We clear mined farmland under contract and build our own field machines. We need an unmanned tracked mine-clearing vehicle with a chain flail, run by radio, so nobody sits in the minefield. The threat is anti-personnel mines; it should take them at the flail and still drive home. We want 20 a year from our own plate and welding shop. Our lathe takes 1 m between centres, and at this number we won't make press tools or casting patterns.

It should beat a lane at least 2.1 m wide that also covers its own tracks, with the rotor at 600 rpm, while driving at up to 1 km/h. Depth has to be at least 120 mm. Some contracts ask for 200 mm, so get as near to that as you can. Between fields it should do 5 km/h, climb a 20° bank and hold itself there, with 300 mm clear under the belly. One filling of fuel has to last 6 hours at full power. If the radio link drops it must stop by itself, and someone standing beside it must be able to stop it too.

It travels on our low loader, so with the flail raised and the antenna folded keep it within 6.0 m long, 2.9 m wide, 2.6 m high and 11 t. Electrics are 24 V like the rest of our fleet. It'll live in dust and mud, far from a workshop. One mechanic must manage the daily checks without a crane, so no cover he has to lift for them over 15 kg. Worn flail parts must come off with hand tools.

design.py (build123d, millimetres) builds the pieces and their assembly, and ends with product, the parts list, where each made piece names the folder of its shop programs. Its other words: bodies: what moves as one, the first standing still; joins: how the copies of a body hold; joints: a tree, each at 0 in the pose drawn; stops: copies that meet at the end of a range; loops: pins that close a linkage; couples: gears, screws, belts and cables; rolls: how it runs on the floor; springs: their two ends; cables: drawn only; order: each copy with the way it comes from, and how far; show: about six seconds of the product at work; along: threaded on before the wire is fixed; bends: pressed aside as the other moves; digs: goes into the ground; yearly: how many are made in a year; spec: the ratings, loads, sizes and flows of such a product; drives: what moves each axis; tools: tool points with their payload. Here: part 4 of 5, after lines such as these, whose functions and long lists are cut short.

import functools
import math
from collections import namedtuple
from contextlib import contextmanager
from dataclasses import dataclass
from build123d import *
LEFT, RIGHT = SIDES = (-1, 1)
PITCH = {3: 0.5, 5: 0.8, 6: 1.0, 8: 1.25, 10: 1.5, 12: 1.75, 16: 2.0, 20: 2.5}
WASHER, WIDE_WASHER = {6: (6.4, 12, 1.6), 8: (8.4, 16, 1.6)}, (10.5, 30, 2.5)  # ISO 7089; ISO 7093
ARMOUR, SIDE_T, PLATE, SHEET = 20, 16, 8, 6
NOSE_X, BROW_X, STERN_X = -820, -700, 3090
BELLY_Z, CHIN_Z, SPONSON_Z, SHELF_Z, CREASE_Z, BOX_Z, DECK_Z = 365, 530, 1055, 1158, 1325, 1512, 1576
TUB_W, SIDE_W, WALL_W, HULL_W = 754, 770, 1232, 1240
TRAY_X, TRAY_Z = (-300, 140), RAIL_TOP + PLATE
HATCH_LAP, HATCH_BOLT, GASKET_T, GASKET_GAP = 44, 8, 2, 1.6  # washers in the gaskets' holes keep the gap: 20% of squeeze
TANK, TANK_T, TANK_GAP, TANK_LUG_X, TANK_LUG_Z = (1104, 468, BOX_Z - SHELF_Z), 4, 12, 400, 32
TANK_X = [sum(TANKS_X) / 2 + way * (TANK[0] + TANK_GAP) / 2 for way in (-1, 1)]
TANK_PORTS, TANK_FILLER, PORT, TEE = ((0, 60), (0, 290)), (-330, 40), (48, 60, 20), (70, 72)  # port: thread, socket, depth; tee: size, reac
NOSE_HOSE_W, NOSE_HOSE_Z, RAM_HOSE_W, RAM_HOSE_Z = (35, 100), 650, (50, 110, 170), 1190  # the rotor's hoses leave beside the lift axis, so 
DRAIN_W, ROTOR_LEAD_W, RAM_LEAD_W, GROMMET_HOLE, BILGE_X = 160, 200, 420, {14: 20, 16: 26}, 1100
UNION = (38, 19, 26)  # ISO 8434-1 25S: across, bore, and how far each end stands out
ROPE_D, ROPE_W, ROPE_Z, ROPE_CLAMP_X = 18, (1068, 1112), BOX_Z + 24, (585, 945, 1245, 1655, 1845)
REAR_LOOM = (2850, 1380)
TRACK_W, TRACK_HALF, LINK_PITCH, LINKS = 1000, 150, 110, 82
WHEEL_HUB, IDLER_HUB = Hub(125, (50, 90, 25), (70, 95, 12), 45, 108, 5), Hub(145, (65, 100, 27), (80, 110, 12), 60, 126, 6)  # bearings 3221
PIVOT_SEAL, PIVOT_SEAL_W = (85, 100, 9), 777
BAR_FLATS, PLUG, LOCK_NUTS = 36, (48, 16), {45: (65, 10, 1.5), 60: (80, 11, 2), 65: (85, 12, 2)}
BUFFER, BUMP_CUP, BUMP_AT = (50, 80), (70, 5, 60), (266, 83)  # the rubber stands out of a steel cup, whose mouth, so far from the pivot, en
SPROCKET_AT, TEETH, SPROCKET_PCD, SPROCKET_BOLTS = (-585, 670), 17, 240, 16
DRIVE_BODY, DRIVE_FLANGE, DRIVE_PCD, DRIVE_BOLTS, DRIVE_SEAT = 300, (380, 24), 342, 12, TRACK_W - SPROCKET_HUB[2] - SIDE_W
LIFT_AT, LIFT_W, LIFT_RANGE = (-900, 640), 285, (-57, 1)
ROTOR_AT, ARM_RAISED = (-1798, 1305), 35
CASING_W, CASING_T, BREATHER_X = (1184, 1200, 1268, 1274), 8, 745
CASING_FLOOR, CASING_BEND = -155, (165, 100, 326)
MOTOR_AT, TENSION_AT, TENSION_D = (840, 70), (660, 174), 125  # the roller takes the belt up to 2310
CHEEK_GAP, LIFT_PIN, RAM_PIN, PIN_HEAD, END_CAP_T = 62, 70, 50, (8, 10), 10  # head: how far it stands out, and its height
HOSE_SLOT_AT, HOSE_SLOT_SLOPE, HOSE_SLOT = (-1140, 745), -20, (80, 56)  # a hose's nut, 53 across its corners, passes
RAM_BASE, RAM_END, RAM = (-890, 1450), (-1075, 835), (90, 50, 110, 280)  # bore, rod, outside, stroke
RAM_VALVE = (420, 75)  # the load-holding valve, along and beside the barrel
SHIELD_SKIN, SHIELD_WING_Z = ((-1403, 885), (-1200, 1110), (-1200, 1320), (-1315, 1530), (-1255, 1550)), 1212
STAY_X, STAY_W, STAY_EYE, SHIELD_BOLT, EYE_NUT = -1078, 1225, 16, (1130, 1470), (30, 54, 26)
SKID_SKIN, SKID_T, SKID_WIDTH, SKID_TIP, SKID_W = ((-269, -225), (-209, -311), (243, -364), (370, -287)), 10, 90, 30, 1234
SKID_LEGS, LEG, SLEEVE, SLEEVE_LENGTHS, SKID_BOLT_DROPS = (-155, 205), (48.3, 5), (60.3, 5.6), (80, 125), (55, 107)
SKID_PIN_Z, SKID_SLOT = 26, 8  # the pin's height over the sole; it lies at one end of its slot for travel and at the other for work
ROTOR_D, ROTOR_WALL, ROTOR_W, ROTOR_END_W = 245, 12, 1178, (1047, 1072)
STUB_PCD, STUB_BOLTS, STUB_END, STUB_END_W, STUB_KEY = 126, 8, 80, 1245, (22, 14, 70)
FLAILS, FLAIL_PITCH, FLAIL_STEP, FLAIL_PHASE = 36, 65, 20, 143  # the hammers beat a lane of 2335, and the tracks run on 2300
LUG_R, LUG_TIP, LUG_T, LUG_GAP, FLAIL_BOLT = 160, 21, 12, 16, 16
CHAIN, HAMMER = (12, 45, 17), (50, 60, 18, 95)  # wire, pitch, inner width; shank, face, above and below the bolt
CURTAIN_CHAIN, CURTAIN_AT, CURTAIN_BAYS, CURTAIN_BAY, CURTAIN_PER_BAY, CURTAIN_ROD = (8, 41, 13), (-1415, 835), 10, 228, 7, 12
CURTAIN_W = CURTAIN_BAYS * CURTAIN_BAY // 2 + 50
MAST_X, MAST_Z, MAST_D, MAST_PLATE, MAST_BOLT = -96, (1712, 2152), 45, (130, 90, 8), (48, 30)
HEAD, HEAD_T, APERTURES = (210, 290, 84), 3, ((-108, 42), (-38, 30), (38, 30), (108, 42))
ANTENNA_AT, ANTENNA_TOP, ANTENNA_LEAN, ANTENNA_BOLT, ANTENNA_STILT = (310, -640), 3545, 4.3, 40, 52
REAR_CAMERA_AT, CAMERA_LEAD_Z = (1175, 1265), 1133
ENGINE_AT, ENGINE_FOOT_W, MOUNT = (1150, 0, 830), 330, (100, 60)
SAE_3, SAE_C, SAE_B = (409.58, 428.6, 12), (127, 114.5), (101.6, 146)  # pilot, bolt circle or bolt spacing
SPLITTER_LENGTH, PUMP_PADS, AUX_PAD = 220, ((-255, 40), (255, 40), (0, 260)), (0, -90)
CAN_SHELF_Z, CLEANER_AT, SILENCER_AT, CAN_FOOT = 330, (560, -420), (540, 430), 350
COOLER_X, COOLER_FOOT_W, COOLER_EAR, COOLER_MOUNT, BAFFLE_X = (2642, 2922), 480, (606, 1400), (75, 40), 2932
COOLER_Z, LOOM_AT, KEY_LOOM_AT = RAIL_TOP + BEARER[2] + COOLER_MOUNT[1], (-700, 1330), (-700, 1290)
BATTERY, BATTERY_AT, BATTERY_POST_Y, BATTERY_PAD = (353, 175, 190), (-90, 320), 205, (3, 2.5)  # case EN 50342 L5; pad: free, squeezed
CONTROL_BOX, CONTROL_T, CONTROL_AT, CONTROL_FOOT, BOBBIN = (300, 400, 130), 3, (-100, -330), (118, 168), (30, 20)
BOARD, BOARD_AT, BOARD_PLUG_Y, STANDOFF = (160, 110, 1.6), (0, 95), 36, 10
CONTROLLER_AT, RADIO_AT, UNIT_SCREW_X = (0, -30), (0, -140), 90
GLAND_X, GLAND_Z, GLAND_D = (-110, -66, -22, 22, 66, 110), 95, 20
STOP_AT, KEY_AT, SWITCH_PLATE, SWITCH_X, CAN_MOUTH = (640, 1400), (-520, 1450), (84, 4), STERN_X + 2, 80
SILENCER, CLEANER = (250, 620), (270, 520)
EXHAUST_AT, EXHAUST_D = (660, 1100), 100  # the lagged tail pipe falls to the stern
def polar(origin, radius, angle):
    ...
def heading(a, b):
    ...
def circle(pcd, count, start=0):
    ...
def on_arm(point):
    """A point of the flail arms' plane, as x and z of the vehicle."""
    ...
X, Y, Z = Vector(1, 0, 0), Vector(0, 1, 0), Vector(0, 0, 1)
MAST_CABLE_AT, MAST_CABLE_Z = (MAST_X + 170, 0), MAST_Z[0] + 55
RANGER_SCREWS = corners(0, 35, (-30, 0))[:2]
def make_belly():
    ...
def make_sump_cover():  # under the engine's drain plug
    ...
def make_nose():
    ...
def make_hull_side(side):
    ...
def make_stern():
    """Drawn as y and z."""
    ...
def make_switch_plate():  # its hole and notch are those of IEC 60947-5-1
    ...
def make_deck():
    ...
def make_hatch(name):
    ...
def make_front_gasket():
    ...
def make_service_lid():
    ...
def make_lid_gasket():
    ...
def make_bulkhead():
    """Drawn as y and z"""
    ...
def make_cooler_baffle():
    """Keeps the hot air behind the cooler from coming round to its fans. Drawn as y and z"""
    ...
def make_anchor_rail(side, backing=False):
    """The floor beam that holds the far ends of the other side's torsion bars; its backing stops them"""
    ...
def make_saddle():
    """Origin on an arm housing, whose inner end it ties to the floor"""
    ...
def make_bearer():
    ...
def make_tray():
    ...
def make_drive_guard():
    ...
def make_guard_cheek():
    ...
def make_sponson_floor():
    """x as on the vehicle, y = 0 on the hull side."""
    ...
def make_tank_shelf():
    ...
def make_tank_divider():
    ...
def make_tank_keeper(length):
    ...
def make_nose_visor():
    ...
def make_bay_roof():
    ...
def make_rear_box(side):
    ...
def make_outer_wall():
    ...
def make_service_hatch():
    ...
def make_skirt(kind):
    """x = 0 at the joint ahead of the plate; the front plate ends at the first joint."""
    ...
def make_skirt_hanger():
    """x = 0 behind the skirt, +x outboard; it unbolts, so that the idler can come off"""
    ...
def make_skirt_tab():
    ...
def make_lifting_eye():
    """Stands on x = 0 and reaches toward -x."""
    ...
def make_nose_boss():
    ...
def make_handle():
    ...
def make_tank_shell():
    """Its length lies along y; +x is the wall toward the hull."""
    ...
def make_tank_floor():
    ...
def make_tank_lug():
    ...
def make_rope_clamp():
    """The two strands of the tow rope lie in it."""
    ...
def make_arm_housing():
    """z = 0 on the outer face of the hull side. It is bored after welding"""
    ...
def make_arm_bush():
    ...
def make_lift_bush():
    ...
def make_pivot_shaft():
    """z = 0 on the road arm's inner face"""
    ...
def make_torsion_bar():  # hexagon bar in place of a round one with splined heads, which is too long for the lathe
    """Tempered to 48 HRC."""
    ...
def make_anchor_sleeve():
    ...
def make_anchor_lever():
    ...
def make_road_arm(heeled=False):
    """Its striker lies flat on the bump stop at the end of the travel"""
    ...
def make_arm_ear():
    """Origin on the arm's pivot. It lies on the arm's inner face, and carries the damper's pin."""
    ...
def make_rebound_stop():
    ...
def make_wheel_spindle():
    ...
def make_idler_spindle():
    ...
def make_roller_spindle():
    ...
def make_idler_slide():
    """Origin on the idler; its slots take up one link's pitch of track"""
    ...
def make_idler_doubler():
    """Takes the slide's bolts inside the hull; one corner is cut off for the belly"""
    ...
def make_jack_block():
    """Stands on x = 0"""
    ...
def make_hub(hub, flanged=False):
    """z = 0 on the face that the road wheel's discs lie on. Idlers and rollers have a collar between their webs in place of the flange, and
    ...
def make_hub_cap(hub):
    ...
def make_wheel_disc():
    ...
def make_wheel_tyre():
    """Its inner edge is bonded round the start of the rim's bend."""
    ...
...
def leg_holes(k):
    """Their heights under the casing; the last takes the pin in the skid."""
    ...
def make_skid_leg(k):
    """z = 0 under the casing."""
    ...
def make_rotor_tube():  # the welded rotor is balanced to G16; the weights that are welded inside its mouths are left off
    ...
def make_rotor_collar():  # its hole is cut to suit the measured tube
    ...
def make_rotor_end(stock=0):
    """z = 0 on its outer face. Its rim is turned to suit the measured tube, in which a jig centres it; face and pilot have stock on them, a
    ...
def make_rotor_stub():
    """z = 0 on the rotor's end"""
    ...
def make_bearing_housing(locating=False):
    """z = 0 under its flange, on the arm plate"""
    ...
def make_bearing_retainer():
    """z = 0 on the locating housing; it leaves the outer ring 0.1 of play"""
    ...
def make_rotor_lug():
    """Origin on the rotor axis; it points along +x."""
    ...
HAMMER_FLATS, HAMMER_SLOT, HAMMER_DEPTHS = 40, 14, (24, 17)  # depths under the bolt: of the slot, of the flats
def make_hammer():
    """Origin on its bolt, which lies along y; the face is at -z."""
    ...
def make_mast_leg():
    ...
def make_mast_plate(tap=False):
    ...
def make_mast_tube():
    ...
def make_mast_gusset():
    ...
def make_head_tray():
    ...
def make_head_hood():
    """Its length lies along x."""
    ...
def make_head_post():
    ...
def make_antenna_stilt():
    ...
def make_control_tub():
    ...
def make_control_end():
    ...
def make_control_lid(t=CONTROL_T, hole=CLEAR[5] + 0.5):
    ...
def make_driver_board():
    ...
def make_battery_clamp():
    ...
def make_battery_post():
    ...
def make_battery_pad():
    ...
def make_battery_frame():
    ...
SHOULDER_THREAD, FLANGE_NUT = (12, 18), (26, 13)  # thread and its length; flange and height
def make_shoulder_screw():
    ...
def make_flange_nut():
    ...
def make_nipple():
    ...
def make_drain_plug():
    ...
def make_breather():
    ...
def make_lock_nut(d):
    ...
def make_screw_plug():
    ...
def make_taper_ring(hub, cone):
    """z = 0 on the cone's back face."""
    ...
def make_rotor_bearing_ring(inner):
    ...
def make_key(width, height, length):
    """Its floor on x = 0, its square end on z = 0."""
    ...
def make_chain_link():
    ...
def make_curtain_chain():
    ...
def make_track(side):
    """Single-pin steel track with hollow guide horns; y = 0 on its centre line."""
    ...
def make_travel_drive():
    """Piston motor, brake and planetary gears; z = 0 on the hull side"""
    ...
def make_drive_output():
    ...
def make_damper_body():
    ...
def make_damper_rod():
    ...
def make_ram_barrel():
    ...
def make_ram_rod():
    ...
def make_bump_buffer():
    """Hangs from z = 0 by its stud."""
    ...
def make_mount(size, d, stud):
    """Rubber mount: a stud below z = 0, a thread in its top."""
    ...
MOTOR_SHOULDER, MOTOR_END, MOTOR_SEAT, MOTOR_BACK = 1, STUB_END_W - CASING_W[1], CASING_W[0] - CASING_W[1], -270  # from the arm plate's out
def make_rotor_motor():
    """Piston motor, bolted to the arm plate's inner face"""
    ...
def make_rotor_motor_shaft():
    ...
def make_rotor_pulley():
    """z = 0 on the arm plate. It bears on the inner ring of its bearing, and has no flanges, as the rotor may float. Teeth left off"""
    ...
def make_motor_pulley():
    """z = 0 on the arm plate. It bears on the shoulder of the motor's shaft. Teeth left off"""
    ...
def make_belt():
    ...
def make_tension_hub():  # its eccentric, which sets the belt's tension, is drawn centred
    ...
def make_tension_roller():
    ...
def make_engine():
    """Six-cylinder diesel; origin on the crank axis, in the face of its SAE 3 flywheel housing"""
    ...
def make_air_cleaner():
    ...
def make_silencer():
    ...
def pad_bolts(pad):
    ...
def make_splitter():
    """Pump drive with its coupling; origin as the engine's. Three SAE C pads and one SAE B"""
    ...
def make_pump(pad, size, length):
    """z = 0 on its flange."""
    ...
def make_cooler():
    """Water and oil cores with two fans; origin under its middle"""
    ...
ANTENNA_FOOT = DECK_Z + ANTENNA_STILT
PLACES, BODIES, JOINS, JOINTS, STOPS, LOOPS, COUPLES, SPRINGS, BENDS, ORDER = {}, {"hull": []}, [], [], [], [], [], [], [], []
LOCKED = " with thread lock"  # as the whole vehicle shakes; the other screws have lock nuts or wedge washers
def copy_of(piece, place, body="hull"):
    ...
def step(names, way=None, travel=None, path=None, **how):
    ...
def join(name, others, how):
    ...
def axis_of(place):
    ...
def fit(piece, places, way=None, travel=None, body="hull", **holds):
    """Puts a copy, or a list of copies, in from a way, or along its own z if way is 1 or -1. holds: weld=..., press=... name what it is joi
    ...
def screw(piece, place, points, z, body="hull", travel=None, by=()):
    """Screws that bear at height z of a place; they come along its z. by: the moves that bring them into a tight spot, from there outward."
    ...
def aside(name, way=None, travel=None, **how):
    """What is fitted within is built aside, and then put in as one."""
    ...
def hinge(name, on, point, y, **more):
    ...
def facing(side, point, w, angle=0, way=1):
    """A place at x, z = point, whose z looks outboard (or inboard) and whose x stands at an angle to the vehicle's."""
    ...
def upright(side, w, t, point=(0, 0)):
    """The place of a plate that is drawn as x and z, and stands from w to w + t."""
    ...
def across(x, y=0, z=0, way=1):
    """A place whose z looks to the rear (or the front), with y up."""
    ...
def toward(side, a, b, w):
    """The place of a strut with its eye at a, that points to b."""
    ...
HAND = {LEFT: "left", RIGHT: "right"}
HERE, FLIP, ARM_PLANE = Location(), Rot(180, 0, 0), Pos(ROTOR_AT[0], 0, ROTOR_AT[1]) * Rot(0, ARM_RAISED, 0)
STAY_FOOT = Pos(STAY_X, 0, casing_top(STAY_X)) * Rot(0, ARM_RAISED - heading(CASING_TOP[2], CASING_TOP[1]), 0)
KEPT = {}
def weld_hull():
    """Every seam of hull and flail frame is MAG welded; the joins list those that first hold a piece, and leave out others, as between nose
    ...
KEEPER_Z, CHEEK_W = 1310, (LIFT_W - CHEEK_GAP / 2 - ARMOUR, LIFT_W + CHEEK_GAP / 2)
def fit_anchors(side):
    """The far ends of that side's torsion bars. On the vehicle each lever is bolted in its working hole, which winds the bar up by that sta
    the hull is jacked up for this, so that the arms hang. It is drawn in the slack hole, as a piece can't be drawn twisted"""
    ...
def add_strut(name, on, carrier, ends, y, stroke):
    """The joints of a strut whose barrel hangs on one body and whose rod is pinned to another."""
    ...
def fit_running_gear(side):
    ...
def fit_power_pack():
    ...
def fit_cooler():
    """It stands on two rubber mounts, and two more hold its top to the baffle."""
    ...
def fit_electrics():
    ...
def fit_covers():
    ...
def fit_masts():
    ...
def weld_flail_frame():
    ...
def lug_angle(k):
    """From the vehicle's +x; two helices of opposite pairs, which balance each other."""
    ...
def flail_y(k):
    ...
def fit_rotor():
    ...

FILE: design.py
def fit_skid(side):
    under = ARM_PLANE * Pos(0, side * SKID_W, CASING_FLOOR)

    def bolt(x, z):
        for piece, way, travel in (("Bolt M12x80", side, 85), ("Lock nut M12", -side, 22)):
            fit(piece, under * facing(way, (x, z), SLEEVE[0] / 2), 1, travel, "lift")

    with aside(f"{HAND[side]} skid", axis_of(under) * -1, 150):
        skid = fit("Skid", under * Pos(0, 0, -CASING_FLOOR), body="lift")
        for k, (piece, x) in enumerate(zip(("Front skid leg", "Rear skid leg"), SKID_LEGS)):
            pin = under * Pos(x, 0, leg_holes(k)[-1]) * Rot(0, -SKID_SLOPE, 0)
            fit("Skid lug", [pin * upright(way, LEG[0] / 2, SHEET, ((k - 0.5) * SKID_SLOT, -SKID_PIN_Z)) for way in SIDES], axis_of(pin), 50, "lift", weld=skid)
            fit(piece, under * Pos(x, 0, 0), 1, 50, "lift")
            bolt(x, leg_holes(k)[-1])
    for x, drop in zip(SKID_LEGS, SKID_BOLT_DROPS):
        bolt(x, -drop)


def fit_pin(piece, cap, side, point, body):
    """A pin through two cheeks, its head outboard."""
    fit(piece, facing(side, point, CHEEK_W[0] + PIN_GRIP), 1, PIN_GRIP + 10, body)
    place = facing(side, point, CHEEK_W[0] - 0.5, way=-1)
    fit(cap, place, 1, 30, body)
    screw("Bolt M12x30", place, [(0, 0)], END_CAP_T, body)


def fit_flail():
    for side in SIDES:
        for way in (-1, 1):
            fit("Lift bush", facing(side, LIFT_AT, LIFT_W + way * LIFT_LUG_T / 2, way=way), 1, 40, press=KEPT["lift lug", side])
        fit("Grease nipple", across(LIFT_AT[0] - LIFT_EYE, side * LIFT_W, LIFT_AT[1], -1), 1, 30)
        name = f"{HAND[side]} ram"
        KEPT["ram", side] = [copy_of("Ram barrel", toward(side, RAM_BASE, RAM_END, LIFT_W), name), copy_of("Ram rod", toward(side, RAM_END, RAM_BASE, LIFT_W), name + " rod")]
        step(KEPT["ram", side], -X, 300)
        fit_pin("Ram pin", "Small end cap", side, RAM_BASE, "hull")
    with aside("flail", -X, 700):
        weld_flail_frame()
        fit_rotor()
    hinge("lift", "hull", LIFT_AT, 0, range=list(LIFT_RANGE))
    for side in SIDES:
        fit_pin("Lift pin", "Large end cap", side, LIFT_AT, "lift")
        fit_pin("Ram pin", "Small end cap", side, RAM_END, "lift")
        add_strut(f"{HAND[side]} ram", "hull", "lift", (RAM_BASE, RAM_END), side * LIFT_W, [-8, RAM[3] - 8])


STRETCH = {}  # the angle of each chain joint at which the flails stand straight out


def drape(k):
    """The three stretches of a flail, each as its upper end and its heading: they hang plumb, or lie forward over the rotor."""
    wire, pitch, inner = CHAIN
    lengths, clear = (2 * pitch - inner / 2 + wire / 2, 3 * pitch - inner / 2 - wire / 2, HAMMER[3]), ROTOR_D / 2 + HAMMER[1] / 2 + 1.5
    point, before, stretches = polar((0, 0), LUG_R, lug_angle(k)), lug_angle(k), []
    way = 1 if 25 < before % 360 <= 270 else -1
    before = 270 - way * ((way * (270 - before)) % 360)
    for n, length in enumerate(lengths):
        angle = before
        while way * (270 - angle) > 0 and abs(angle - before) < (80 if n == 0 else 62):
            if min(math.hypot(*polar(point, length * i / 10, angle + way)) for i in range(1, 11)) < clear:
                break
            angle += way
        stretches.append((polar(ROTOR_AT, math.hypot(*point), heading((0, 0), point)), angle, angle - before))
        point, before = polar(point, length, angle), angle
    return stretches


def fit_chains():
    wire, pitch, inner = CHAIN
    bow = (inner - wire) / 2  # from the wire that a link hangs on to the centre of its own bow
    for k in range(FLAILS):
        y, on, links, places = flail_y(k), "rotor", [], []
        for n, ((point, angle, bend), (name, count)) in enumerate(zip(drape(k), (("root", 2), ("chain", 3), ("hammer", 0)))):
            on = hinge(f"flail {k + 1} {name}", on, point, y, slack=True)
            STRETCH[on] = bend
            places.append(Pos(point[0], y, point[1]) * Rot(0, 270 - angle, 0))
            for i in range(count):
                links.append(copy_of("Chain link", places[-1] * Pos(0, 0, -bow * n - pitch * i) * Rot(0, 0, 90 * i), on))
                join(links[-1], links[-2:-1] if i else [], "linked")
        step(links, in_place="threaded")
        fit("Hammer", places[-1], -1, 50, on)
        turn = 90 if k < FLAILS - 1 else -90  # the last bolts come out away from the arm
        for place, grip, body in ((places[-1], HAMMER_FLATS / 2, on), (places[0], LUG_GAP / 2 + LUG_T, "rotor")):
            fit("Flail pin", place * Rot(turn, 0, 0) * Pos(0, 0, grip), 1, 62, body)
            fit("Flail nut", place * Rot(-turn, 0, 0) * Pos(0, 0, grip), 1, 22, body)  # tightened on the pin's shoulder, so that the fork stays open


def fit_curtain():
    body = hinge("curtain", "lift", CURTAIN_AT, 0, slack=True, range=[-10, 60])
    places = [Pos(CURTAIN_AT[0], (bay - (CURTAIN_BAYS - 1) / 2) * CURTAIN_BAY + (k - (CURTAIN_PER_BAY - 1) / 2) * 30, CURTAIN_AT[1] - 0.5)
              for bay in range(CURTAIN_BAYS) for k in range(CURTAIN_PER_BAY)]
    rod = fit("Curtain rod", facing(RIGHT, CURTAIN_AT, -CURTAIN_W), body=body, way=-Y, travel=2500)
    fit("Curtain chain", places, body=body, in_place="threaded", linked=rod)
    for side in SIDES:
        fit("Lock nut M12", facing(side, CURTAIN_AT, CURTAIN_BAYS / 2 * CURTAIN_BAY + SHEET / 2 + 1), 1, 60, body)


weld_hull()
for hand in SIDES:
    fit_anchors(hand)
for hand in SIDES:
    fit_running_gear(hand)
fit_power_pack()
fit_cooler()
fit_electrics()
fit_flail()
fit_curtain()
fit_covers()
fit_masts()


SAND, STEEL, DARK = "#b4a37a paint", "#55524a paint", "blackened steel"
S355, S235, CRMO = "structural steel S355", "mild steel S235", "alloy steel 42CrMo4"
MATERIALS = {  # what isn't listed is S355 in sand paint
    **dict.fromkeys(["Handle", "Tank shell", "Tank floor", "Curtain rod", "Mast leg", "Mast tube", "Mast gusset", "Head tray", "Head hood", "Head post",
                     "Antenna stilt", "Control tub", "Control end", "Control lid"], (S235, SAND)),
    **dict.fromkeys(["Hatch gasket", "Lid gasket", "Control gasket", "Battery pad"], ("rubber EPDM", "black rubber")),
    **dict.fromkeys(["Wheel tyre", "Roller tyre"], ("rubber NR", "#3b3e3c plastic")),
    **dict.fromkeys(["Arm bush", "Lift bush"], ("phosphor bronze", "bronze")),
    **dict.fromkeys(["Lift pin", "Ram pin", "Rotor stub"], (CRMO, DARK)),
    **dict.fromkeys(["Anchor sleeve", "Pivot shaft", "Idler spindle"], (CRMO, SAND)),
    **dict.fromkeys(["Torsion bar"], (CRMO, "black paint")),
    **dict.fromkeys(["Tooth ring", "Shield", "Skid", "Rotor lug", "Drive guard", "Nose plate", "Belly", "Sump cover"], ("wear steel 450 HB", SAND)),
    **dict.fromkeys(["Large end cap", "Small end cap", "Battery clamp"], (S235, "zinc steel")),
    **dict.fromkeys(["Hammer"], ("case-hardening steel 16MnCr5", STEEL)),
    **dict.fromkeys(["Valve driver board"], ("FR4", "green plastic")),
}


def thread(d, start, end, male=False, pitch=None):
    return {"male": male, "d": d, "pitch": pitch or PITCH[d], "from": list(start), "to": list(end)}


def unit(name, grams, finish=STEEL, material="steel", threads=None):
    return {"bought": name, "grams": grams, "finish": finish, "material": material, **({"threads": threads} if threads else {})}


TRAVEL_DRIVE = "hydraulic travel drive 13700 N m: axial piston motor 60 cm3 400 bar, planetary gearbox 40:1, spring brake, speed encoder"
HUB_BEARING, ROTOR_BEARING_NAME = "taper roller bearing 32210, 50 x 90 x 25", "sealed spherical roller bearing BS2-2218-2RS, 90 x 160 x 48"
IDLER_BEARING = "taper roller bearing 33013, 65 x 100 x 27"
DAMPER, BELT_IDLER = "telescopic shock absorber 46 x 130 with rebound buffer", "belt tension roller 125 x 40 on an eccentric hub"
LIFT_RAM = "hydraulic cylinder 90/50 x 280, 200 bar, with spherical eyes, load-holding valve with a pilot port that opens it for float, and linear position encoder"
ROTOR_MOTOR = "hydraulic axial piston motor 80 cm3 400 bar with splined shaft and speed encoder"
TRACK = f"single-pin steel track chain, {2 * TRACK_HALF} wide, pitch {LINK_PITCH}, {LINKS} links"
RANGE_FINDER = "laser range finder 24 V 8 W"
BOUGHT = {
    "Track left": unit(TRACK, 510000), "Track right": unit(TRACK, 510000),
    "Travel drive": unit(TRAVEL_DRIVE, 125000, SAND),
    "Travel drive output": unit(TRAVEL_DRIVE, 45000, SAND, threads=[thread(16, (x, y, DRIVE_SEAT), (x, y, DRIVE_SEAT - 28)) for x, y in circle(SPROCKET_PCD, SPROCKET_BOLTS)]),
    "Hub bearing cone": unit(HUB_BEARING, 420, "steel"), "Hub bearing cup": unit(HUB_BEARING, 200, "steel"),
    "Idler bearing cone": unit(IDLER_BEARING, 520, "steel"), "Idler bearing cup": unit(IDLER_BEARING, 240, "steel"),
    **{piece: unit("cassette shaft seal {} x {} x {} with dirt lips and its own running sleeve".format(*size), grams, "black rubber", "rubber NBR")
       for piece, size, grams in (("Hub seal", WHEEL_HUB.seal, 110), ("Idler seal", IDLER_HUB.seal, 150), ("Pivot seal", PIVOT_SEAL, 60))},
    **{piece: unit(f"self-locking shaft nut M{d} x {LOCK_NUTS[d][2]}", grams, "steel", threads=[thread(d, (0, 0, 0), (0, 0, LOCK_NUTS[d][1]), pitch=LOCK_NUTS[d][2])])
       for piece, d, grams in (("Spindle nut", 45, 120), ("Idler nut", 60, 170), ("Pivot nut", 65, 210))},
    "Pivot plug": unit("screw plug DIN 908 M48 x 2", 280, SAND, threads=[thread(PLUG[0], (0, 0, 0), (0, 0, -PLUG[1]), True, 2)]),
    "Damper body": unit(DAMPER, 4200, SAND), "Damper rod": unit(DAMPER, 1000, "chrome"),
    "Wedge washer M20": unit("pair of wedge-locking washers M20, 21.4 x 39 x 3.4", 21, "zinc steel"),
    "Grease nipple": unit("grease nipple DIN 71412 A M8", 5, "zinc steel", threads=[thread(8, (0, 0, 0), (0, 0, -8), True)]),
    "Drain plug": unit("socket screw plug DIN 906 M20 x 1.5", 20, SAND, threads=[thread(GLAND_D, (0, 0, 0), (0, 0, -10), True, 1.5)]),
    "Bump buffer": unit("rubber bump stop 50 x 80 with stud M12", 240, SAND, "rubber NR", [thread(12, (0, 0, 0), (0, 0, SIDE_T - 1), True)]),
    "Ram barrel": unit(LIFT_RAM, 19000, SAND), "Ram rod": unit(LIFT_RAM, 11000, "chrome"),
    "Rotor motor": unit(ROTOR_MOTOR, 22000), "Rotor motor shaft": unit(ROTOR_MOTOR, 5000, "steel", threads=[thread(12, (0, 0, MOTOR_END), (0, 0, MOTOR_END - 28))]),
    "Rotor pulley": unit("toothed pulley 60-14M-37, bore 80 with keyway", 12000, DARK), "Motor pulley": unit("toothed pulley 28-14M-37, splined bore DIN 5480 N40 x 2", 3200, DARK),
    "Rotor belt": unit("toothed belt 2310-14M-37, carbon cord, 14 mm pitch", 750, "black rubber", "rubber"),
    "Tensioner hub": unit(BELT_IDLER, 600, "zinc steel"), "Tensioner roller": unit(BELT_IDLER, 2200, "zinc steel"),
    "Rotor bearing inner ring": unit(ROTOR_BEARING_NAME, 2200, "steel"), "Rotor bearing outer ring": unit(ROTOR_BEARING_NAME, 1500, "steel"),
    "Stub key": unit("parallel key DIN 6885 AB 22 x 14 x 70", 160, "steel"),
    "Flail pin": unit("shoulder screw ISO 7379 16 x 40, M12, hardened 12.9 and ground", 110, DARK, threads=[
        thread(SHOULDER_THREAD[0], (0, 0, -HAMMER_FLATS), (0, 0, -HAMMER_FLATS - SHOULDER_THREAD[1]), True)]),
    "Flail nut": unit("all-metal flange lock nut DIN 6927 M12", 22, DARK, threads=[thread(SHOULDER_THREAD[0], (0, 0, 0), (0, 0, FLANGE_NUT[1]))]),
    "Eye nut": unit("eye nut DIN 582 M12", 160, SAND, threads=[thread(12, (0, 0, 0), (0, 0, 11))]),
    "Breather": unit("breather filter plug M20 x 1.5", 90, SAND, threads=[thread(GLAND_D, (0, 0, 0), (0, 0, -CASING_T), True, 1.5)]),
    "Lid bolt": unit("self-locking ribbed flange bolt M8 x 16", 14, SAND, threads=[thread(HATCH_BOLT, (0, 0, 0), (0, 0, -16), True)]),
    "Grip": unit("weld-in recessed grip 140 x 90 with a lifting bar for 250 kg", 950, SAND),
    "Bulkhead union": unit("weld-in bulkhead union ISO 8434-1 25S, 400 bar", 420, SAND),
    "Chain link": unit("link of tempered round steel chain 12 x 45", 130, "#45443e paint"), "Curtain chain": unit("round steel chain 8 x 41, five links", 240, "#4d4c43 paint"),
    "Engine": unit("diesel engine, six cylinders, 180 kW at 2300 rpm, with starter, alternator 28 V 100 A, and lagged manifold and turbocharger", 540000, "#3d4a52 paint", threads=[
        *(thread(10, (0, y, z), (24, y, z)) for y, z in circle(SAE_3[1], SAE_3[2], 15)),
        *(thread(12, (x + way * CAN_FOOT, y, CAN_SHELF_Z), (x + way * CAN_FOOT, y, CAN_SHELF_Z - 22)) for x, y in (CLEANER_AT, SILENCER_AT) for way in (-1, 1))]),
    **{piece: unit(f"rubber mount {size[0]} x {size[1]} M{d}", grams, "black rubber", "rubber NR", [thread(d, (0, 0, 0), (0, 0, -stud), True), thread(d, (0, 0, size[1]), (0, 0, size[1] / 2))])
       for piece, size, d, stud, grams in (("Engine mount", MOUNT, 16, 18, 1100), ("Cooler mount", COOLER_MOUNT, 12, 24, 420), ("Box mount", BOBBIN, 8, 8, 45))},
    "Splitter gearbox": unit("pump drive gearbox SAE 3, step-up 1.1, four pads, with elastic coupling", 150000, threads=[
        thread(12, (-SPLITTER_LENGTH, y, z), (26 - SPLITTER_LENGTH, y, z)) for pad in (*PUMP_PADS, AUX_PAD) for y, z in pad_bolts(pad)]),
    "Track pump": unit("closed-loop piston pump 56 cm3 400 bar, SAE C, control 24 V 0.6 A", 42000, "#25282b paint"),
    "Rotor pump": unit("closed-loop piston pump 90 cm3 400 bar, SAE C, control 24 V 0.6 A", 62000, "#25282b paint"),
    "Auxiliary pump": unit("gear pump 22 cm3 210 bar, SAE B", 9000, "#25282b paint"),
    "Air cleaner": unit("air cleaner with cyclone, 15 m3/min", 9000, "black plastic", "PP"), "Silencer": unit("exhaust silencer with spark arrester, in an insulating jacket", 24000, "steel"),
    "Cooler pack": unit("water and oil cooler with two reversing hydraulic fans", 135000, "aluminium", "aluminium"),
    "Fire bottle": unit("automatic fire extinguisher 6 kg with bracket", 11000, "red paint"), "Oil filter": unit("return oil filter 200 l/min with bracket", 6000),
    "Valve block": unit("hydraulic valve block for lift, float and brake release, with tank and power-beyond ports, coils 24 V 0.8 A", 26000, "zinc steel"),
    "Filler cap": unit("weld-on filler neck with a sealed cap, whose vent a float valve shuts", 700, SAND),
    "Tank socket": unit("weld socket M48 x 2", 160, SAND, threads=[thread(PORT[0], (0, 0, 0), (0, 0, PORT[2]), pitch=2)]),
    **{piece: unit(f"swivel hose tee M48 x 2 with {more}", grams, "zinc steel", threads=[thread(PORT[0], (0, 0, 0), (0, 0, 2 - PORT[2]), True, 2)])
       for piece, more, grams in (("Tank tee", "bonded seal", 1500), ("Tank cock", "bonded seal and shut-off cock", 1900))},
    "Battery": unit("sealed lead battery 12 V 100 Ah, case L5", 27000, "black plastic", "PP"), "Fuse box": unit("fuse box 24 V with battery contactor 250 A, ignition relay and start relay", 2500, "black plastic", "PA6"),
    "Small grommet": unit(f"hose grommet 16 x {GROMMET_HOLE[16]} x {ARMOUR}", 16, "black rubber", "rubber NBR"),
    "Cable grommet": unit("cable grommet 14 x 20 x 3", 3, "black rubber", "rubber EPDM"),
    "Cable gland": unit("cable gland M20 x 1.5 IP68, for 6 to 12 mm", 35, "nickel", "brass", [thread(GLAND_D, (0, 0, 0), (0, 0, -10), True, 1.5)]),
    "Gland nut": unit("ring nut M20 x 1.5", 8, "nickel", "brass", [thread(GLAND_D, (0, 0, 0), (0, 0, 5), pitch=1.5)]),
    "Key switch": unit("key switch 22 mm, off, on and start, 24 V 6 A", 80, "black plastic", "PA6", [thread(22, (0, 0, 0), (0, 0, -25), True, 1)]),
    "Vehicle controller": unit("vehicle controller 24 V 15 W with CAN and tilt sensor", 900, "aluminium", "aluminium"),
    "Radio": unit("data and video radio 24 V 25 W, with fail-safe stop relay", 600, "aluminium", "aluminium"),
    "Stop button": unit("emergency stop button 22 mm, two contacts 24 V 6 A", 90, "red plastic", "PA6", [thread(22, (0, 0, 0), (0, 0, -25), True, 1)]),
    "Button nut": unit("ring nut M22 x 1", 6, "black plastic", "PA6", [thread(22, (0, 0, 0), (0, 0, 6), pitch=1)]),
    "Rear camera": unit("side and rear camera with lamp, 24 V 12 W", 2200, SAND, "aluminium"),
    **{piece: unit(name, 150, "black plastic", "aluminium", [thread(d, (0, 0, 0), (0, 0, -70), True, 1.5)])
       for piece, name, d in (("Head lamp", "LED lamp M42, 24 V 6 W", APERTURES[0][1]), ("Head camera", "camera M30, 24 V 3 W", APERTURES[1][1]))},
    **{piece: unit(f"ring nut M{d} x 1.5", 10, "aluminium", "aluminium", [thread(d, (0, 0, 0), (0, 0, 5), pitch=1.5)]) for piece, d in (("Head lamp nut", APERTURES[0][1]), ("Head camera nut", APERTURES[1][1]))},
    "Range finder": unit(RANGE_FINDER, 700, SAND, "aluminium", [thread(5, (0, y, 0), (0, y, 12)) for _, y in RANGER_SCREWS]),
    "Range finder window": unit(RANGE_FINDER, 50, "#101c48 plastic", "glass"),
    "Antenna": unit("glass-fibre rod antenna on a folding spring base, 50 ohm N connector", 3500, SAND, "glass fibre"),
    "Flag": unit("signal flag with sleeve", 40, "#e8482c plastic", "fabric"),
    "Standoff": {"bought": f"STANDOFF M3x{STANDOFF}"},
    **{f"Washer M{d}": {"bought": f"ISO7089 M{d}"} for d in WASHER}, "Clinch nut M5": {"bought": "CLINCH M5"},
    "Thin nut M20": {"bought": "ISO4035 M20", "finish": SAND}, "Wide washer M10": unit("wide washer ISO 7093 M10", 12, SAND), "Lock nut M12": {"bought": "ISO7040 M12", "finish": SAND},
}
SCREWS = {"Bolt": "ISO4017", "Cap screw": "ISO4762", "Button screw": "ISO7380"}


def piece_of(name):
    kind, _, size = name.removesuffix(LOCKED).rpartition(" M")
    if kind in SCREWS:
        return {"bought": f"{SCREWS[kind]} M{size}", "finish": SAND}
    material, finish = MATERIALS.get(name, (S355, SAND))
    return BOUGHT.get(name) or {"folder": name.lower().replace(" ", "_"), "material": material, "finish": finish}


def copies(name, piece):
    return [place * piece for place in PLACES[name]]


CABLES, HOSE, RED, ROPE = [], "black rubber", "#a02018 plastic", "#8c8468 paint"


def lay(d, *bends, finish=HOSE, on="hull", to=()):
    """A cable or hose along straight runs with round bends. to: the bodies, points and directions by which it goes on across a joint."""
    points = [Vector(point) for point in bends]
    ways = [(b - a).normalized() for a, b in zip(points, points[1:])]
    marks = [(points[0], ways[0])]
    for point, before, after in zip(points[1:], ways, ways[1:]):
        back = 3.3 * d * math.tan(math.radians(before.get_angle(after)) / 2)
        marks += [(point - before * back, before), (point + after * back, after)]
    marks = [*((on, *mark) for mark in (*marks, (points[-1], ways[-1]))), *to]
    CABLES.append({"d": d, "finish": finish, "through": [[body, [round(v, 1) for v in point], [round(v, 3) for v in way]] for body, point, way in marks]})


def to_motor(side, along, offset):
    """From the nose through the slot in the lift cheeks, and behind the shield to a port in the end of a rotor motor."""
    slot, (x, z) = polar(HOSE_SLOT_AT, along, HOSE_SLOT_SLOPE), polar(on_arm(MOTOR_AT), offset, 180 + ARM_RAISED)
    stations = ((slot, CHEEK_W[0] - 4), (slot, CHEEK_W[0] + PIN_GRIP + 4), ((x, z + 60), 660), ((x, z), CASING_W[1] + MOTOR_BACK))
    return [("lift", (a, side * w, b), Y * side) for (a, b), w in stations]


def on_ram(side, way, along, beside=0):
    """A port on the outboard (1) or inboard (-1) side of a ram's barrel, or of the valve beside it."""
    x, z = polar(polar(RAM_BASE, along, heading(RAM_BASE, RAM_END)), beside, heading(RAM_BASE, RAM_END) + 90)
    return [(f"{HAND[side]} ram", (x, side * (LIFT_W + way * RAM[2] / 2), z), -Y * side * way)]


def lay_signals():
    """Their plugs, fittings and ties, and the edge trim in bulkhead and lift cheeks, are left off,
    and a branch ends without a tee in the loom or hose that it leaves"""
    z, reach = TRAY_Z + BOBBIN[1] + GLAND_Z, CONTROL_BOX[1] / 2
    gland = [CONTROL_AT[0] + x for x in GLAND_X]
    plug_y, plug_z = CONTROL_AT[1] + BOARD_AT[1] + BOARD_PLUG_Y, TRAY_Z + BOBBIN[1] + STANDOFF + BOARD[2] + 13
    socket_y, socket_z = CONTROL_AT[1] + CONTROLLER_AT[1], TRAY_Z + BOBBIN[1] + CONTROL_T + 59
    radio = (CONTROL_AT[1] + RADIO_AT[1], socket_z - 10)
    inner, outer = CONTROL_AT[1] + reach + 58, CONTROL_AT[1] - reach

    def from_board(k):
        return (gland[k], plug_y, plug_z), (gland[k], plug_y, z), (gland[k], inner, z)

    def from_controller(k, x, side):
        y = socket_y + 6 * side
        return (x, y, socket_z), (x, y, z), (gland[k], CONTROL_AT[1] + side * (reach - 40), z)

    lay(10, *from_board(1), (gland[1], inner, 900), (110, -45, 900), (110, -45, 1000), finish=RED)  # supply, from the fuse box
    lay(10, *from_board(2), (gland[2], inner, 790), (-90, 45, 790), (-90, 45, 738))  # valve coils
    lay(10, *from_board(3), (gland[3], inner, 805), (60, -45, 805), (470, -45, 805), (470, -45, 1250), (700, -45, 1250), (700, -45, 1195))  # pump coils
    lay(6, (gland[4], plug_y, plug_z), (gland[4], plug_y, z - 12), (-100, socket_y + 6, z - 12), (-100, socket_y + 6, socket_z))  # board to controller
    lay(6, (-145, socket_y, socket_z), (-145, socket_y, z - 8), (-145, radio[0], z - 8), (-145, *radio))  # controller to radio
    lay(6, *from_controller(4, -78, 1), (gland[4], inner, z), (gland[4], inner, 768), (80, -45, 768), (430, -45, 768), (520, -430, 660), (1750, -430, 660), (1750, -430, 960),
        (1750, -205, 960))  # engine CAN
    lay(8, (-70, *radio), (-70, radio[0], z), (gland[4], outer + 25, z), (gland[4], -650, z), (gland[4], -650, 1250), (60, -275, 1390), (ANTENNA_AT[0], -275, 1390),
        (*ANTENNA_AT, 1450), (*ANTENNA_AT, ANTENNA_FOOT - 25))  # antenna
    head = MAST_Z[1] + MAST_PLATE[2]
    lay(8, *from_controller(3, -78, -1), (gland[3], -670, z), (gland[3], -670, 1450), (*MAST_CABLE_AT, 1450), (*MAST_CABLE_AT, DECK_Z + 48), (MAST_X + 75, 0, MAST_CABLE_Z),
        (MAST_X, 0, MAST_CABLE_Z), (MAST_X, 0, head + 20), (MAST_X + RANGER_SCREWS[0][0], 0, head + 55), (MAST_X + RANGER_SCREWS[0][0], 0, head + HEAD[2]), finish=SAND)  # mast
    for y, _ in APERTURES:
        lay(4, (MAST_X + 4, 0, head + 12), (MAST_X + 40, 0, head + 44), (MAST_X + 40, y, head + 44), (MAST_X - 15, y, head + 44))
    stop, key = (SWITCH_X - 45, -STOP_AT[0], STOP_AT[1]), (SWITCH_X - 45, *KEY_AT)
    lay(8, *from_controller(5, -58, -1), (gland[5], -655, z), (gland[5], -655, 1100), (70, -235, 1355), (450, -235, 1355), (650, *LOOM_AT), (2970, *LOOM_AT), (2995, *stop[1:]), stop)  # rear loom
    lay(6, *((STERN_X - 35, side * (STOP_AT[0] - 11), STOP_AT[1]) for side in SIDES))
    lay(10, (110, -50, 1260), (110, -50, 1405), (110, -235, 1405), (520, -235, 1405), (720, *KEY_LOOM_AT), (2985, *KEY_LOOM_AT), (2985, *KEY_AT), key, finish=RED)  # key loom
    lay(6, (STERN_X - 35, KEY_AT[0] - 11, KEY_AT[1]), (STERN_X - 35, -STOP_AT[0], KEY_AT[1]), (STERN_X - 35, -STOP_AT[0], STOP_AT[1] + 11), finish=RED)  # on to the stop buttons' second contacts
    for side, k in zip(SIDES, (2, 5)):
        w, x = side * REAR_CAMERA_AT[0], REAR_LOOM[0]
        lay(8, (2560, *LOOM_AT), (2560 if side > 0 else 2640, side * 680, REAR_LOOM[1] + 80), (x, side * 680, REAR_LOOM[1]), (x, w, REAR_LOOM[1]), (x, w, CAMERA_LEAD_Z),
            (STERN_X + 26, w, CAMERA_LEAD_Z))  # rear camera
        lay(20, *((STERN_X + reach, w, height) for reach, height in ((26, CAMERA_LEAD_Z), (222, CAMERA_LEAD_Z), (222, REAR_CAMERA_AT[1]), (150, REAR_CAMERA_AT[1]))))  # its conduit
        lay(6, (470, -45, 1030), (520, side * 255, 1030), (660, side * 255, 1030), (660, side * 255, 965))  # track pumps' coils
        turn = inner if side > 0 else -600  # travel drive's encoder
        lay(6, *from_controller(0, -132, side), (gland[0], turn, z), (-400, turn, z), (-400, side * 450, SPROCKET_AT[1]), (SPROCKET_AT[0] + 85, side * 450, SPROCKET_AT[1]))
        turn = inner if side > 0 else -680
        lay(6, *from_controller(k, -58 if side > 0 else -98, side), (gland[k], turn, z), (gland[k], turn, 1170), (gland[k] - 120, turn, 1290), (-600, side * RAM_LEAD_W, RAM_HOSE_Z), (NOSE_X - 28, side * RAM_LEAD_W, RAM_HOSE_Z),
            to=on_ram(side, 1, 150))  # ram's encoder
    x, z_motor = on_arm(MOTOR_AT)
    lay(6, *from_controller(1, -115, -1), (gland[1], -720, z), (gland[1], -720, 1000), (-650, -720, 1000), (-770, -ROTOR_LEAD_W, 1000), (-770, -ROTOR_LEAD_W, NOSE_HOSE_Z),
        (NOSE_X - 28, -ROTOR_LEAD_W, NOSE_HOSE_Z), to=to_motor(LEFT, 86, -46))  # left rotor motor's encoder
    link = ((x, 1000, z_motor + 68), (x, 1000, z_motor + 130), (SHIELD_SKIN[2][0] + PLATE + 8, 960, SHIELD_SKIN[2][1] - 10))
    lay(6, *((a, side * w, b) for side in SIDES for a, w, b in link[::-side]), on="lift")  # from one rotor motor's encoder to the other's


def lay_power():
    x, top = BATTERY_AT[0] + 135, TRAY_Z + BATTERY[2] + 20
    near, far = (BATTERY_AT[1] + side * BATTERY[1] / 2 for side in SIDES)
    lay(12, *((x - 270, y, z) for y, z in ((near, top), (near, top + 50), (far, top + 50), (far, top))))  # the batteries in series
    lay(12, (x, near, top), (x, near, 900), (110, 55, 900), (110, 55, 1000), finish=RED)  # plus, to the contactor
    lay(12, (x, far, top), (x, far, 840), (-20, 300, 840), (-20, 30, 840), (420, 30, 840), (400, -500, 700), (1340, -500, 700), (1340, -273, 770))  # minus, to the starter
    lay(8, (x + 9, far, top - 10), (85, far, top - 10), (85, far, 940), (85, 20, 940), (85, 20, 1000))  # minus, to the fuse box
    lay(12, (110, -10, 1000), (110, -10, 865), (370, -10, 865), (440, -470, 745), (1480, -470, 745), (1480, -273, 770), finish=RED)  # starter
    lay(10, (85, -60, 1000), (85, -60, 850), (300, -62, 850), (380, -530, 745), (2130, -530, 745), (2130, -530, 960), (2130, -310, 960), finish=RED)  # alternator
    lay(8, (85, -40, 1000), (85, -40, 838), (330, -40, 838), (480, -455, 660), (1680, -455, 660), (1680, -455, 960), (1680, -205, 960), finish=RED)  # ignition and start
    lay(6, (1540, -455, 664), (1540, -440, 770), (1540, -273, 770), finish=RED)  # its branch to the starter's solenoid

def lay_hoses():
    low, high = (SHELF_Z + dz for _, dz in TANK_PORTS)
    (front, rear), tee_w, r, core = TANK_X, HULL_W - TANK[1] - TEE[1], TEE[0] / 2, COOLER_X[0] + 110
    for side in SIDES:
        def run(d, *points, **more):
            lay(d, *((a, side * w, b) for a, w, b in points), **more)

        run(32, (690, 365, 915), (690, 525, 915), (-180, 525, 915), (-545, 365, 915), (-545, 365, 765))  # the travel drive's closed loop
        run(32, (780, 365, 915), (780, 595, 915), (-230, 595, 915), (-625, 380, 915), (-625, 380, 765))
        for start, lane, w, port in ((650, 525, NOSE_HOSE_W[0], (0, 42)), (760, 595, NOSE_HOSE_W[1], (40, 2))):  # the rotor motor's
            run(32, (start, 120, 1090), (start, 330, 1090), (start, lane, 1000), (-380, lane, 1000), (-650, w, 1000), (-650, w, NOSE_HOSE_Z), (NOSE_X + ARMOUR + UNION[2], w, NOSE_HOSE_Z))
            run(32, (NOSE_X - UNION[2], w, NOSE_HOSE_Z), (NOSE_X - 70, w, NOSE_HOSE_Z), to=to_motor(side, *port))  # compact spiral hose, which bends to R120
        collector = ((400, -627, 1120), (400, 635, 1120)) if side == LEFT else ((front - 31, tee_w, high + 16), (400, 635, high + 16))
        run(16, *collector, (400, 635, 960), (-560, 635, 960), (-740, DRAIN_W, 960), (-740, DRAIN_W, NOSE_HOSE_Z), (NOSE_X - 5, DRAIN_W, NOSE_HOSE_Z),
            to=to_motor(side, 70, -28))  # the motors' case drains
        run(16, (SPROCKET_AT[0], 470, 755), (SPROCKET_AT[0], 470, 835), (-400, 635, 835), (-400, 635, 952))
        along, beside = RAM_VALVE  # the ram's rod side, its head side, and the pilot that opens its valve for float
        for (x, y, z), w, port in zip(((-300, 15, 600), (-300, 45, 600), (-260, 45, 640)), RAM_HOSE_W, ((along + 20, beside), (150, 0), (along - 20, beside))):
            run(16, (-185, y, z), (x, y, z), (x, w, RAM_HOSE_Z), (NOSE_X - 10, w, RAM_HOSE_Z), to=on_ram(side, -1, *port))
        run(10, (-185, 45, 565), (-450, 45, 565), (SPROCKET_AT[0], 200, SPROCKET_AT[1]), (SPROCKET_AT[0], 330, SPROCKET_AT[1]))  # brake release
        for z in (low, high):  # the left tanks hold fuel, the right ones oil
            run(50, (front + r, tee_w, z), (rear - r, tee_w, z))
        eyes = [*(on_shield(w, SHIELD_BOLT[1]) * Pos(0, 0, -PLATE - STAY_EYE) for w in (SHIELD_BOLT[0], STAY_W + 22)), Pos(0, STAY_W, 0) * STAY_FOOT * Pos(-12, 0, STAY_EYE + 7)]
        run(6, *(place.position for place in eyes), finish=ROPE, on="lift")  # stay of the shield; its shackles are left off
    lay(12, (rear, -tee_w, low - r), (rear, -tee_w, 1100), (1900, -560, 1100), (1900, -165, 1100))  # fuel feed
    lay(12, (front, -tee_w, high - r), (front, -tee_w, 1368), (1100, -560, 1368), (1100, -60, high), (1400, -60, high), (1400, -60, 1365))  # fuel return
    lay(60, (front, tee_w, low - r), (front, tee_w, 720), (800, 450, 720), (800, 70, 720))  # suction: to the auxiliary pump, and on to the three charge pumps
    lay(28, (800, 255, 720), (800, 255, 775))
    lay(28, (800, 105, 720), (800, 105, 989))
    lay(28, (800, 160, 720), (800, 160, 590), (800, -255, 590), (800, -255, 775))
    lay(22, (820, -255, 965), (820, -255, 1270), (820, 560, 1270), (front, tee_w, 1300), (front, tee_w, high - r))  # the pumps' case drains
    for y, z in ((0, 1195), (255, 965)):
        lay(22, (820, y, z), (820, y, 1259))
    lay(22, (710, 0, 740), (140, 0, 740), (70, 0, 620), (5, 0, 620))  # auxiliary circuit: pump, valve block, and from its power-beyond port fans and cooler, filter, tank
    lay(22, (5, 50, 650), (60, 50, 650), (110, 50, 790), (380, 50, 790), (600, 590, 560), (2400, 590, 600), (2550, 500, 650), (core, 500, 650))
    lay(28, (core, 500, 760), (2550, 500, 760), (2400, 590, 700), (700, 590, 640), (560, 440, 640), (560, 440, 1180), (235, 330, 1180), (235, 330, 930))  # low, and far from the exhaust
    lay(16, (5, -35, 655), (80, -35, 655), (80, 10, 800), (260, 10, 800), (260, 10, 1080), (235, 316, 1080))  # the block's tank line, into which brakes, rams and pilots vent
    lay(28, (300, 330, 560), (480, 330, 560), (480, tee_w, 760), (480, tee_w, high - 10), (front - r, tee_w, high - 10))
    lay(45, (2190, 0, 1080), (2370, 0, 1080), (2480, -495, 1200), (core, -495, 1200))  # coolant
    lay(45, (2130, 125, 740), (2400, 125, 740), (2480, -495, 750), (core, -495, 750))
    lay(60, (1450, -420, 1310), (1230, -420, 1310), (1230, 205, 1320), (1570, 205, 1320), finish="steel")  # intake air, in a steel pipe as it passes the manifold
    lay(70, (1690, 280, 1320), (1690, 307, 1315), finish="steel")  # exhaust
    outlet = Vector(ENGINE_AT) + Vector(SILENCER_AT[0] + SILENCER[1] / 2 + 20, SILENCER_AT[1], CAN_SHELF_Z + SILENCER[0] / 2 + 15)
    lay(EXHAUST_D, outlet, outlet + X * 160, (2550, *EXHAUST_AT), (STERN_X + 15, *EXHAUST_AT), finish="steel")  # tail pipe
    (inner, outer), rest = ROPE_W, BOX_Z + ROPE_D / 2  # the tow rope lies doubled in its clamps
    lay(ROPE_D, *((x, -w, z) for x, w, z in ((480, outer, ROPE_Z), (2080, outer, ROPE_Z), (2230, 1190, ROPE_Z + 25), (2400, 1205, rest), (2590, 1205, ROPE_Z + 20), (2590, 1050, ROPE_Z + 20),
                                             (2440, 1050, rest), (2300, 1050, ROPE_Z + 25), (2150, inner, ROPE_Z), (480, inner, ROPE_Z))), finish=ROPE)


# Rails. 24 V: two 12 V 100 Ah batteries in series. In the fuse box the alternator, 100 A, joins them ahead of the contactor, so that it is never cut off from them.
#   From there 5 A go by the key loom to the key switch. On, it closes the contactor and the ignition relay; at start, the start relay, which feeds the starter's solenoid.
#   The contactor gives 250 A to the starter and 20 A to the valve driver board (J1), 15 A behind the board's fuse; the ignition relay 15 A to the engine's controller.
#   24 V valves, 6.8 A: on the board, behind its stop relay. 5 V 0.2 A: the board's regulator. 24 V 3.75 A for controller, radio, cameras and lamps: J4, behind 5 A.
# Travel drives: the track pumps' coils, 2 x 2 of 0.6 A, from Q1 to Q4 by J3; their speed encoders on the controller's inputs.
# Their spring brakes: released by oil from the valve block, and vented into its tank line; its coil, 0.8 A, from Q10 by J2.
# Rotor motors: the rotor pump's two coils, 0.6 A, from Q5 and Q6 by J3; their speed encoders on the controller's inputs, by the left nose lead and a link behind the shield.
# Rams: lift, lower and float coils, 0.8 A, from Q7 to Q9 by J2; their position encoders on the controller's CAN. Float vents both sides, and its pilot oil opens the load-holding valves.
# Engine and the cooler's hydraulic fans: the engine's own controller, on CAN. Cameras, lamps and range finder: the mast lead and the rear loom. Antenna: coaxial, from the radio.
# Stop buttons, two channels. Their first contacts lie in series, by the rear loom and J4, in the coil of the stop relay. It cuts every valve coil, so the pumps centre and the brakes close.
#   Their second contacts lie in series behind the key switch: they drop the contactor and the ignition relay, which cuts the same coils again and stops the engine.
# Remote stop. The contact of the radio's own relay lies in series with the buttons' first contacts, by its lead to the controller's plug. The console's stop or a lost link opens it.
lay_signals()
lay_power()
lay_hoses()

if __name__ == "__main__":
    assembly = Compound(children=[
        *copies("Belly", make_belly()),  # Belly
        *copies("Sump cover", make_sump_cover()),  # Sump cover
        *copies("Nose plate", make_nose()),  # Nose plate
        *copies("Hull side left", make_hull_side(LEFT)),  # Hull side left
        *copies("Hull side right", make_hull_side(RIGHT)),  # Hull side right
        *copies("Stern plate", make_stern()),  # Stern plate
        *copies("Switch plate", make_switch_plate()),  # Switch plate
        *copies("Deck", make_deck()),  # Deck
        *copies("Bulkhead", make_bulkhead()),  # Bulkhead
        *copies("Anchor rail left", make_anchor_rail(LEFT)),  # Anchor rail left
        *copies("Anchor rail right", make_anchor_rail(RIGHT)),  # Anchor rail right
        *copies("Anchor backing left", make_anchor_rail(LEFT, backing=True)),  # Anchor backing left
        *copies("Anchor backing right", make_anchor_rail(RIGHT, backing=True)),  # Anchor backing right
        *copies("Bearer", make_bearer()),  # Bearer
        *copies("Tray", make_tray()),  # Tray
        *copies("Drive guard", make_drive_guard()),  # Drive guard
        *copies("Guard cheek", make_guard_cheek()),  # Guard cheek
        *copies("Sponson floor", make_sponson_floor()),  # Sponson floor
        *copies("Tank shelf", make_tank_shelf()),  # Tank shelf
        *copies("Bay roof", make_bay_roof()),  # Bay roof
        *copies("Rear box left", make_rear_box(LEFT)),  # Rear box left
        *copies("Rear box right", make_rear_box(RIGHT)),  # Rear box right
        *copies("Outer wall", make_outer_wall()),  # Outer wall
        *copies("Tank divider", make_tank_divider()),  # Tank divider
        *copies("Tank keeper", make_tank_keeper(110)),  # Tank keeper
        *copies("End keeper", make_tank_keeper(60)),  # End keeper
        *copies("Skirt hanger", make_skirt_hanger()),  # Skirt hanger
        *copies("Skirt tab", make_skirt_tab()),  # Skirt tab
        *copies("Lifting eye", make_lifting_eye()),  # Lifting eye
        *copies("Nose boss", make_nose_boss()),  # Nose boss
        *copies("Nose visor", make_nose_visor()),  # Nose visor
        *copies("Handle", make_handle()),  # Handle
        *copies("Front skirt", make_skirt("front")),  # Front skirt
        *copies("Skirt", make_skirt("middle")),  # Skirt
        *copies("Tail skirt", make_skirt("tail")),  # Tail skirt
        *copies("Service hatch", make_service_hatch()),  # Service hatch
        *copies("Front hatch", make_hatch("front")),  # Front hatch
        *copies("Engine hatch", make_hatch("engine")),  # Engine hatch
        *copies("Cooler hatch", make_hatch("cooler")),  # Cooler hatch
        *copies("Hatch gasket", make_front_gasket()),  # Hatch gasket
        *copies("Service lid", make_service_lid()),  # Service lid
        *copies("Lid gasket", make_lid_gasket()),  # Lid gasket
        *copies("Tank shell", make_tank_shell()),  # Tank shell
        *copies("Tank floor", make_tank_floor()),  # Tank floor
        *copies("Tank lug", make_tank_lug()),  # Tank lug
        *copies("Rope clamp", make_rope_clamp()),  # Rope clamp
        *copies("Arm housing", make_arm_housing()),  # Arm housing
        *copies("Arm bush", make_arm_bush()),  # Arm bush
        *copies("Cooler baffle", make_cooler_baffle()),  # Cooler baffle
        *copies("Saddle", make_saddle()),  # Saddle
        *copies("Anchor sleeve", make_anchor_sleeve()),  # Anchor sleeve
        *copies("Anchor lever", make_anchor_lever()),  # Anchor lever
        *copies("Idler slide", make_idler_slide()),  # Idler slide
        *copies("Idler doubler", make_idler_doubler()),  # Idler doubler
        *copies("Jack block", make_jack_block()),  # Jack block
        *copies("Pivot shaft", make_pivot_shaft()),  # Pivot shaft
        *copies("Torsion bar", make_torsion_bar()),  # Torsion bar
        *copies("Road arm", make_road_arm()),  # Road arm
        *copies("Middle road arm", make_road_arm(heeled=True)),  # Middle road arm
        *copies("Arm ear", make_arm_ear()),  # Arm ear
        *copies("Wheel spindle", make_wheel_spindle()),  # Wheel spindle
        *copies("Idler spindle", make_idler_spindle()),  # Idler spindle
        *copies("Roller spindle", make_roller_spindle()),  # Roller spindle
        *copies("Arm pin", make_arm_pin()),  # Arm pin
        *copies("Hull pin", make_hull_pin()),  # Hull pin
        *copies("Rebound stop", make_rebound_stop()),  # Rebound stop
        *copies("Bump pad", make_bump_pad()),  # Bump pad
        *copies("Bump gusset", make_bump_gusset()),  # Bump gusset
        *copies("Bump cup", make_tube(*BUMP_CUP)),  # Bump cup
        *copies("Wheel hub", make_hub(WHEEL_HUB, flanged=True)),  # Wheel hub
        *copies("Web hub", make_hub(WHEEL_HUB)),  # Web hub
        *copies("Idler hub", make_hub(IDLER_HUB)),  # Idler hub
        *copies("Hub cap", make_hub_cap(WHEEL_HUB)),  # Hub cap
        *copies("Idler cap", make_hub_cap(IDLER_HUB)),  # Idler cap
        *copies("Wheel disc", make_wheel_disc()),  # Wheel disc
        *copies("Wheel tyre", make_wheel_tyre()),  # Wheel tyre
        *copies("Idler web", make_idler_web()),  # Idler web
        *copies("Idler rim", make_idler_rim()),  # Idler rim
        *copies("Idler outer rim", make_idler_outer_rim()),  # Idler outer rim
        *copies("Idler rib", make_idler_rib()),  # Idler rib
        *copies("Roller web", make_roller_web()),  # Roller web
        *copies("Roller rim", make_roller_rim()),  # Roller rim
        *copies("Roller tyre", make_roller_tyre()),  # Roller tyre
        *copies("Sprocket hub", make_sprocket_hub()),  # Sprocket hub
        *copies("Sprocket disc", make_sprocket_disc()),  # Sprocket disc
        *copies("Sprocket drum", make_sprocket_drum()),  # Sprocket drum
        *copies("Tooth ring", make_tooth_ring()),  # Tooth ring
        *copies("Guard ring", make_guard_ring()),  # Guard ring
        *copies("Lift lug", make_lift_lug()),  # Lift lug
        *copies("Ram lug", make_ram_lug()),  # Ram lug
        *copies("Lift bush", make_lift_bush()),  # Lift bush
        *copies("Lift pin", make_frame_pin(LIFT_PIN)),  # Lift pin
        *copies("Ram pin", make_frame_pin(RAM_PIN)),  # Ram pin
        *copies("Pin keeper", make_pin_keeper()),  # Pin keeper
        *copies("Large end cap", make_end_cap(96)),  # Large end cap
        *copies("Small end cap", make_end_cap(66)),  # Small end cap
        *copies("Cross beam", make_cross_beam()),  # Cross beam
        *copies("Lift cheek", make_lift_cheek()),  # Lift cheek
        *copies("Shield", make_shield()),  # Shield
        *copies("Shield foot", make_shield_foot()),  # Shield foot
        *copies("Stay eye", make_stay_eye()),  # Stay eye
        *copies("Curtain hanger", make_curtain_hanger()),  # Curtain hanger
        *copies("Curtain rod", make_curtain_rod()),  # Curtain rod
        *copies("Arm plate", make_arm_plate()),  # Arm plate
        *copies("Arm cover", make_arm_cover()),  # Arm cover
        *copies("Casing rim", make_casing_rim()),  # Casing rim
        *copies("Casing end", make_casing_end()),  # Casing end
        *copies("Casing floor", make_casing_floor()),  # Casing floor
        *copies("Skid pad", make_skid_pad(0)),  # Skid pad
        *copies("Rear skid pad", make_skid_pad(1)),  # Rear skid pad
        *copies("Cover post", make_cover_post()),  # Cover post
        *copies("Skid", make_skid()),  # Skid
        *copies("Skid lug", make_skid_lug()),  # Skid lug
        *copies("Skid sleeve", make_skid_sleeve(0)),  # Skid sleeve
        *copies("Rear skid sleeve", make_skid_sleeve(1)),  # Rear skid sleeve
        *copies("Front skid leg", make_skid_leg(0)),  # Front skid leg
        *copies("Rear skid leg", make_skid_leg(1)),  # Rear skid leg
        *copies("Rotor tube", make_rotor_tube()),  # Rotor tube
        *copies("Rotor end", make_rotor_end()),  # Rotor end
        *copies("Rotor collar", make_rotor_collar()),  # Rotor collar
        *copies("Rotor lug", make_rotor_lug()),  # Rotor lug
        *copies("Rotor stub", make_rotor_stub()),  # Rotor stub
        *copies("Bearing housing", make_bearing_housing()),  # Bearing housing
        *copies("Locating housing", make_bearing_housing(locating=True)),  # Locating housing
        *copies("Bearing retainer", make_bearing_retainer()),  # Bearing retainer
        *copies("Hammer", make_hammer()),  # Hammer
        *copies("Mast leg", make_mast_leg()),  # Mast leg
        *copies("Mast stand", make_mast_plate(tap=True)),  # Mast stand
        *copies("Mast flange", make_mast_plate()),  # Mast flange
        *copies("Mast tube", make_mast_tube()),  # Mast tube
        *copies("Mast gusset", make_mast_gusset()),  # Mast gusset
        *copies("Head tray", make_head_tray()),  # Head tray
        *copies("Head hood", make_head_hood()),  # Head hood
        *copies("Head post", make_head_post()),  # Head post
        *copies("Antenna stilt", make_antenna_stilt()),  # Antenna stilt
        *copies("Control tub", make_control_tub()),  # Control tub
        *copies("Control end", make_control_end()),  # Control end
        *copies("Control lid", make_control_lid()),  # Control lid
        *copies("Control gasket", make_control_lid(GASKET_T, WASHER[6][1] + 1)),  # Control gasket
        *copies("Valve driver board", make_driver_board()),  # Valve driver board
        *copies("Battery frame", make_battery_frame()),  # Battery frame
        *copies("Battery pad", make_battery_pad()),  # Battery pad
        *copies("Battery post", make_battery_post()),  # Battery post
        *copies("Battery clamp", make_battery_clamp()),  # Battery clamp
        *copies("Track left", make_track(LEFT)),  # Track left
        *copies("Track right", make_track(RIGHT)),  # Track right
        *copies("Travel drive", make_travel_drive()),  # Travel drive
        *copies("Travel drive output", make_drive_output()),  # Travel drive output
        *copies("Hub bearing cone", make_taper_ring(WHEEL_HUB, cone=True)),  # Hub bearing cone
        *copies("Hub bearing cup", make_taper_ring(WHEEL_HUB, cone=False)),  # Hub bearing cup
        *copies("Hub seal", make_ring(*WHEEL_HUB.seal)),  # Hub seal
        *copies("Idler bearing cone", make_taper_ring(IDLER_HUB, cone=True)),  # Idler bearing cone
        *copies("Idler bearing cup", make_taper_ring(IDLER_HUB, cone=False)),  # Idler bearing cup
        *copies("Idler seal", make_ring(*IDLER_HUB.seal)),  # Idler seal
        *copies("Pivot seal", make_ring(*PIVOT_SEAL)),  # Pivot seal
        *copies("Spindle nut", make_lock_nut(WHEEL_HUB.nut)),  # Spindle nut
        *copies("Idler nut", make_lock_nut(IDLER_HUB.nut)),  # Idler nut
        *copies("Pivot nut", make_lock_nut(65)),  # Pivot nut
        *copies("Pivot plug", make_screw_plug()),  # Pivot plug
        *copies("Damper body", make_damper_body()),  # Damper body
        *copies("Damper rod", make_damper_rod()),  # Damper rod
        *copies("Grease nipple", make_nipple()),  # Grease nipple
        *copies("Drain plug", make_drain_plug()),  # Drain plug
        *copies("Breather", make_breather()),  # Breather
        *copies("Bump buffer", make_bump_buffer()),  # Bump buffer
        *copies("Ram barrel", make_ram_barrel()),  # Ram barrel
        *copies("Ram rod", make_ram_rod()),  # Ram rod
        *copies("Rotor motor", make_rotor_motor()),  # Rotor motor
        *copies("Rotor motor shaft", make_rotor_motor_shaft()),  # Rotor motor shaft
        *copies("Rotor pulley", make_rotor_pulley()),  # Rotor pulley
        *copies("Motor pulley", make_motor_pulley()),  # Motor pulley
        *copies("Rotor belt", make_belt()),  # Rotor belt
        *copies("Tensioner hub", make_tension_hub()),  # Tensioner hub
        *copies("Tensioner roller", make_tension_roller()),  # Tensioner roller
        *copies("Rotor bearing inner ring", make_rotor_bearing_ring(True)),  # Rotor bearing inner ring
        *copies("Rotor bearing outer ring", make_rotor_bearing_ring(False)),  # Rotor bearing outer ring
        *copies("Stub key", make_key(*STUB_KEY)),  # Stub key
        *copies("Chain link", make_chain_link()),  # Chain link
        *copies("Flail pin", make_shoulder_screw()),  # Flail pin
        *copies("Flail nut", make_flange_nut()),  # Flail nut
        *copies("Curtain chain", make_curtain_chain()),  # Curtain chain
        *copies("Engine", make_engine()),  # Engine
        *copies("Engine mount", make_mount(MOUNT, 16, 18)),  # Engine mount
        *copies("Splitter gearbox", make_splitter()),  # Splitter gearbox
        *copies("Track pump", make_pump(PUMP_PADS[0], 220, 300)),  # Track pump
        *copies("Rotor pump", make_pump(PUMP_PADS[2], 240, 350)),  # Rotor pump
        *copies("Auxiliary pump", make_pump(AUX_PAD, 140, 190)),  # Auxiliary pump
        *copies("Air cleaner", make_air_cleaner()),  # Air cleaner
        *copies("Silencer", make_silencer()),  # Silencer
        *copies("Cooler pack", make_cooler()),  # Cooler pack
